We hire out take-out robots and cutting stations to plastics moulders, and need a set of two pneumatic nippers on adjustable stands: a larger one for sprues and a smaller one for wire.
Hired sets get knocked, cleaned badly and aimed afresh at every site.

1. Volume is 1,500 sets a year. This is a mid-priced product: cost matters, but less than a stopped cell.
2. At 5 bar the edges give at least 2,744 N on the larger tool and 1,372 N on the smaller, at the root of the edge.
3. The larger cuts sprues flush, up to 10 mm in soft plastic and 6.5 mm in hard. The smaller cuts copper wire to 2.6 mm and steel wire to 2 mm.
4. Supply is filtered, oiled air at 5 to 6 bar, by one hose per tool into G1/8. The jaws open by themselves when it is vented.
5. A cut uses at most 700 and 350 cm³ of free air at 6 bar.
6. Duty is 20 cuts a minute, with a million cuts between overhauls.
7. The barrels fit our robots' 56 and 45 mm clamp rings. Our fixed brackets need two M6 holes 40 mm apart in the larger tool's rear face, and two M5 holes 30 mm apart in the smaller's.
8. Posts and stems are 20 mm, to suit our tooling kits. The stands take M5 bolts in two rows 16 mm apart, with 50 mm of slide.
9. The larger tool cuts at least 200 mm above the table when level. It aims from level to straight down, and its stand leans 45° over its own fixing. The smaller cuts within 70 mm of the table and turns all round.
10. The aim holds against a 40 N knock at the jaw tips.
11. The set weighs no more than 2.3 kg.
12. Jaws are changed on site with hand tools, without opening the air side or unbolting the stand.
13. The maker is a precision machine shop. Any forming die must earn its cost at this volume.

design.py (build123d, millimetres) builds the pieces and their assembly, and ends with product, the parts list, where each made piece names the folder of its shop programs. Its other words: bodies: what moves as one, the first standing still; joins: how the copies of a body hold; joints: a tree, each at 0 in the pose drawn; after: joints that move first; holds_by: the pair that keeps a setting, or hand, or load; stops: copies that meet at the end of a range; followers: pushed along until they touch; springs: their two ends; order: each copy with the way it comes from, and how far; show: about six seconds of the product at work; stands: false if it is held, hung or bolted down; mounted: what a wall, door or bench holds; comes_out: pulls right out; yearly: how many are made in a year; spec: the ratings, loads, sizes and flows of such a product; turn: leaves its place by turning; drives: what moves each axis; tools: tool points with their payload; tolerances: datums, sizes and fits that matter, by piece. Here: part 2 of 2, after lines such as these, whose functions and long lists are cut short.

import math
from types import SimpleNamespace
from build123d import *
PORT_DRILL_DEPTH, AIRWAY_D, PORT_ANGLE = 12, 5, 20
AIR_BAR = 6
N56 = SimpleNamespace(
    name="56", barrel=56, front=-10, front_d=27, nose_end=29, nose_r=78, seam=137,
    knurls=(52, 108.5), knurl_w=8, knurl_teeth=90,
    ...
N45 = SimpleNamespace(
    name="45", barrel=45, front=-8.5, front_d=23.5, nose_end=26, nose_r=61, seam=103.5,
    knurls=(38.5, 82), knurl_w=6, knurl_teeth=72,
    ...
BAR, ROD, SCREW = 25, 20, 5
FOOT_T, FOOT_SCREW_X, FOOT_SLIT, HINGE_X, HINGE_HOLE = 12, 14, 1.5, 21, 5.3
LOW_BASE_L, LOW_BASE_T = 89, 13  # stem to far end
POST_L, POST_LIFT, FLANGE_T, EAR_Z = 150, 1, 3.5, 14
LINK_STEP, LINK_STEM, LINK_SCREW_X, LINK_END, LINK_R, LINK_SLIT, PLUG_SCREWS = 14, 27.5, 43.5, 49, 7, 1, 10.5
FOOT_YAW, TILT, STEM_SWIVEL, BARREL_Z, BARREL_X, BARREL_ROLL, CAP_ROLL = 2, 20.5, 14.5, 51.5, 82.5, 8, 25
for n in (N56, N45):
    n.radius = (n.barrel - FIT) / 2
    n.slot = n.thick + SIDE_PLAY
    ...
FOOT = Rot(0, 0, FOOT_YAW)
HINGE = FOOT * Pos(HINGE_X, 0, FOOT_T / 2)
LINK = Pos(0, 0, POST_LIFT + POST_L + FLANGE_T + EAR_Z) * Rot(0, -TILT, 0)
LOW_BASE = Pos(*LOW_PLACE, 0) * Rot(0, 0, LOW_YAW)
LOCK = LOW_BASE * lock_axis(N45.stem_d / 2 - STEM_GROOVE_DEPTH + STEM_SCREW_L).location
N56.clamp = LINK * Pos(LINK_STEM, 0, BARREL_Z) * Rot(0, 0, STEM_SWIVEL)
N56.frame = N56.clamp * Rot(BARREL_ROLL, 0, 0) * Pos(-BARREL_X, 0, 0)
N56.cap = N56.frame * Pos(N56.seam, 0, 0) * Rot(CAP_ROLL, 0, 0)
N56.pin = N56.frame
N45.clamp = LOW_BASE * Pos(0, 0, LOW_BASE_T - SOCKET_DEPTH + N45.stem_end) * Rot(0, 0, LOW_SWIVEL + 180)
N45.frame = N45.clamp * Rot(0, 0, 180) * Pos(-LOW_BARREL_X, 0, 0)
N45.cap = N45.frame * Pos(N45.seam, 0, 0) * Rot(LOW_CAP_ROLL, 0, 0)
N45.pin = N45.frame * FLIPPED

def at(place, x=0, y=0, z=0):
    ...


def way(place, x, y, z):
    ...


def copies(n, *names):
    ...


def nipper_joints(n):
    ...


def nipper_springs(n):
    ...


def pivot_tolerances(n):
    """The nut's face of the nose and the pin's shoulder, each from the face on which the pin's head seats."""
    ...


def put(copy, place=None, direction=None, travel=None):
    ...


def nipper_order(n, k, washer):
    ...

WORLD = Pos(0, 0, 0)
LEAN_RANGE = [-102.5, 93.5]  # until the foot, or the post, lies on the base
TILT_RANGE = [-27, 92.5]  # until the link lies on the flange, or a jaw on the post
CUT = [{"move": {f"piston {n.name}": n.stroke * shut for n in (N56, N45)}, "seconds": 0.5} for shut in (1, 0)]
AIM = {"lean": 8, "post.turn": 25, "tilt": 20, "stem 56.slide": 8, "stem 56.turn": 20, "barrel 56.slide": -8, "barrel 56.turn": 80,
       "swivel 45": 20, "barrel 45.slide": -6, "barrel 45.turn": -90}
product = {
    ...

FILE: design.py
    "joints": [
        # Foot and post go below the base where the hinge overhangs the host's rail
        {"name": "lean", "type": "hinge", "on": "bases", "moves": "foot", "at": at(HINGE), "axis": way(HINGE, 0, 1, 0), "range": LEAN_RANGE, "holds_by": ["Hinged base-1", "Foot-1"]},
        {"name": "post", "type": "turn-slide", "on": "foot", "moves": "post", "at": [0, 0, FOOT_T / 2], "axis": [0, 0, 1],
         "range": {"slide": [FOOT_T - POST_LIFT - POST_L, FOOT_T], "turn": [-180, 180]}, "comes_out": True, "holds_by": ["Foot-1", "Post-1"]},
        {"name": "tilt", "type": "hinge", "on": "post", "moves": "link", "at": at(LINK), "axis": [0, -1, 0], "range": TILT_RANGE, "holds_by": ["Link-1", "Post-1"]},
        {"name": "stem 56", "type": "turn-slide", "on": "link", "moves": "clamp 56", "at": at(LINK, LINK_STEM), "axis": way(LINK, 0, 0, 1),
         "range": {"slide": [N56.clamp_bottom + BAR / 2 - BARREL_Z, 40], "turn": [-180, 180]}, "comes_out": True, "holds_by": ["Link-1", "Clamp 56-1"]},
        *nipper_joints(N56),
        # On its own it turns all round with the barrel anywhere; the barrel is slid back only to clear the other stand's post
        {"name": "swivel 45", "type": "hinge", "on": "bases", "moves": "clamp 45", "at": at(LOW_BASE, z=LOW_BASE_T), "axis": [0, 0, 1], "after": {"barrel 45.slide": 18}, "holds_by": ["Stem screw-1", "Clamp 45-1"]},
        *nipper_joints(N45),
    ],
    "followers": [{"joint": f"{jaw.lower()} {n.name}", "between": copies(n, jaw, "Cone"), "toward": -1} for n in (N56, N45) for jaw in ("Upper jaw", "Lower jaw")],
    "springs": nipper_springs(N56) + nipper_springs(N45),
    "stops": [{"joint": f"piston {n.name}", "at": end, "between": copies(n, *pair)}
              for n in (N56, N45) for end, pair in ((0, ("Piston", "Cap")), (n.stroke, ("Cone", "Upper jaw")))] + [
        {"joint": joint, "at": end, "between": pair} for joint, end, pair in (
            ("lean", LEAN_RANGE[0], ["Foot-1", "Hinged base-1"]), ("lean", LEAN_RANGE[1], ["Post-1", "Hinged base-1"]),
            ("tilt", TILT_RANGE[0], ["Link-1", "Post-1"]), ("tilt", TILT_RANGE[1], ["Lower jaw 56-1", "Post-1"]))],
    # The only supply is air, 5 to 6 bar, from the host machine's 3/2 valve to the G1/8 inlet of each cap; it leaves the same way.
    # The room ahead of each piston vents through the jaw slot. There is nothing electric, and so no cable.
    "drives": [{"joint": f"piston {n.name}", "by": copies(n, "Body", "Piston"), "rated": round(n.newtons * 5 / 6), "peak": n.newtons, "speed": 200, "brake": False} for n in (N56, N45)],
    # A nipper carries nothing: its load is the cut
    "tools": [{"on": f"Lower jaw {n.name}-1", "at": at(n.frame, -n.tip), "payload_kg": 0} for n in (N56, N45)],
    "order": [
        *nipper_order(N56, 1, "Washer M4-1"),
        *nipper_order(N45, 2, "Lock washer-1"),
        {"group": "low stand", "steps": [
            put("Low base-1"),
            put("Clamp 45-1", WORLD, (0, 0, 1), 20),
            put("Stem screw-1", LOCK, (0, 0, 1), 25),
            put("@nipper 45", N45.frame, (-1, 0, 0), 85),
            put("Clamp screw 45-1", N45.clamp, (0, -1, 0), 25),
        ]},
        put("Hinged base-1"),
        put("Foot-1", FOOT, (-1, 0, 0), 20),
        put("Screw M5-1", FOOT, (0, 1, 0), 30),
        put("Post-1", WORLD, (0, 0, 1), 20),
        put("Screw M5-2", FOOT, (0, 1, 0), 30),
        put("Tilt plug-1", WORLD, (0, 1, 0), 20),
        put("Link-1", WORLD, (0, -1, 0), 30),
        *[put(f"{name} M5-{k + first}", WORLD, (0, -1, 0), 30) for k in (0, 1) for name, first in (("Washer", 1), ("Screw", 3))],
        put("Clamp 56-1", LINK, (0, 0, 1), 45),
        put("Washer M5-3", WORLD, (0, -1, 0), 30),
        put("Screw M5-5", WORLD, (0, -1, 0), 30),
        put("@nipper 56", N56.frame, (-1, 0, 0), 100),
        put("Clamp screw 56-1", N56.clamp, (0, -1, 0), 35),
        put("@low stand", WORLD, (0, -1, 0), 100),
    ],
    "show": [*CUT, {"move": AIM, "seconds": 1.5}, *CUT, {"move": dict.fromkeys(AIM, 0), "seconds": 1.5}, *CUT],
    "spec": {
        "grams": 2050,  # an estimate: nippers of 505 and 280 g, jaws of 390 and 200 g, stands of 535 and 140 g
        "mates": [[f"Cap {n.name}-1", "G1/8"] for n in (N56, N45)],
        "loads": [load for n in (N56, N45) for load in (
            {"in": f"Body {n.name}-1", "bar": AIR_BAR}, {"joint": f"upper jaw {n.name}", "newton_metres": round(n.cut_newtons * n.edge_x / 1000)})],
        "flows": [{"of": "air", "bar": AIR_BAR, "in": at(n.cap, n.cap_l - 1), "out": at(n.cap, 1), "bore": AIRWAY_D} for n in (N56, N45)],
        "work": [{"drive": f"piston {n.name}", "by": "fluid", "out": f"upper jaw {n.name}", "travel": n.opening, "newtons": round(n.cut_newtons * n.edge_x), "rated": n.newtons} for n in (N56, N45)],
    },
    # The pin's shoulder stands out of the cheek at both ends of these bands
    "tolerances": {name: sheet for n in (N56, N45) for name, sheet in pivot_tolerances(n).items()},
    "stands": False,
    "mounted": ["Hinged base-1", "Low base-1"],
}
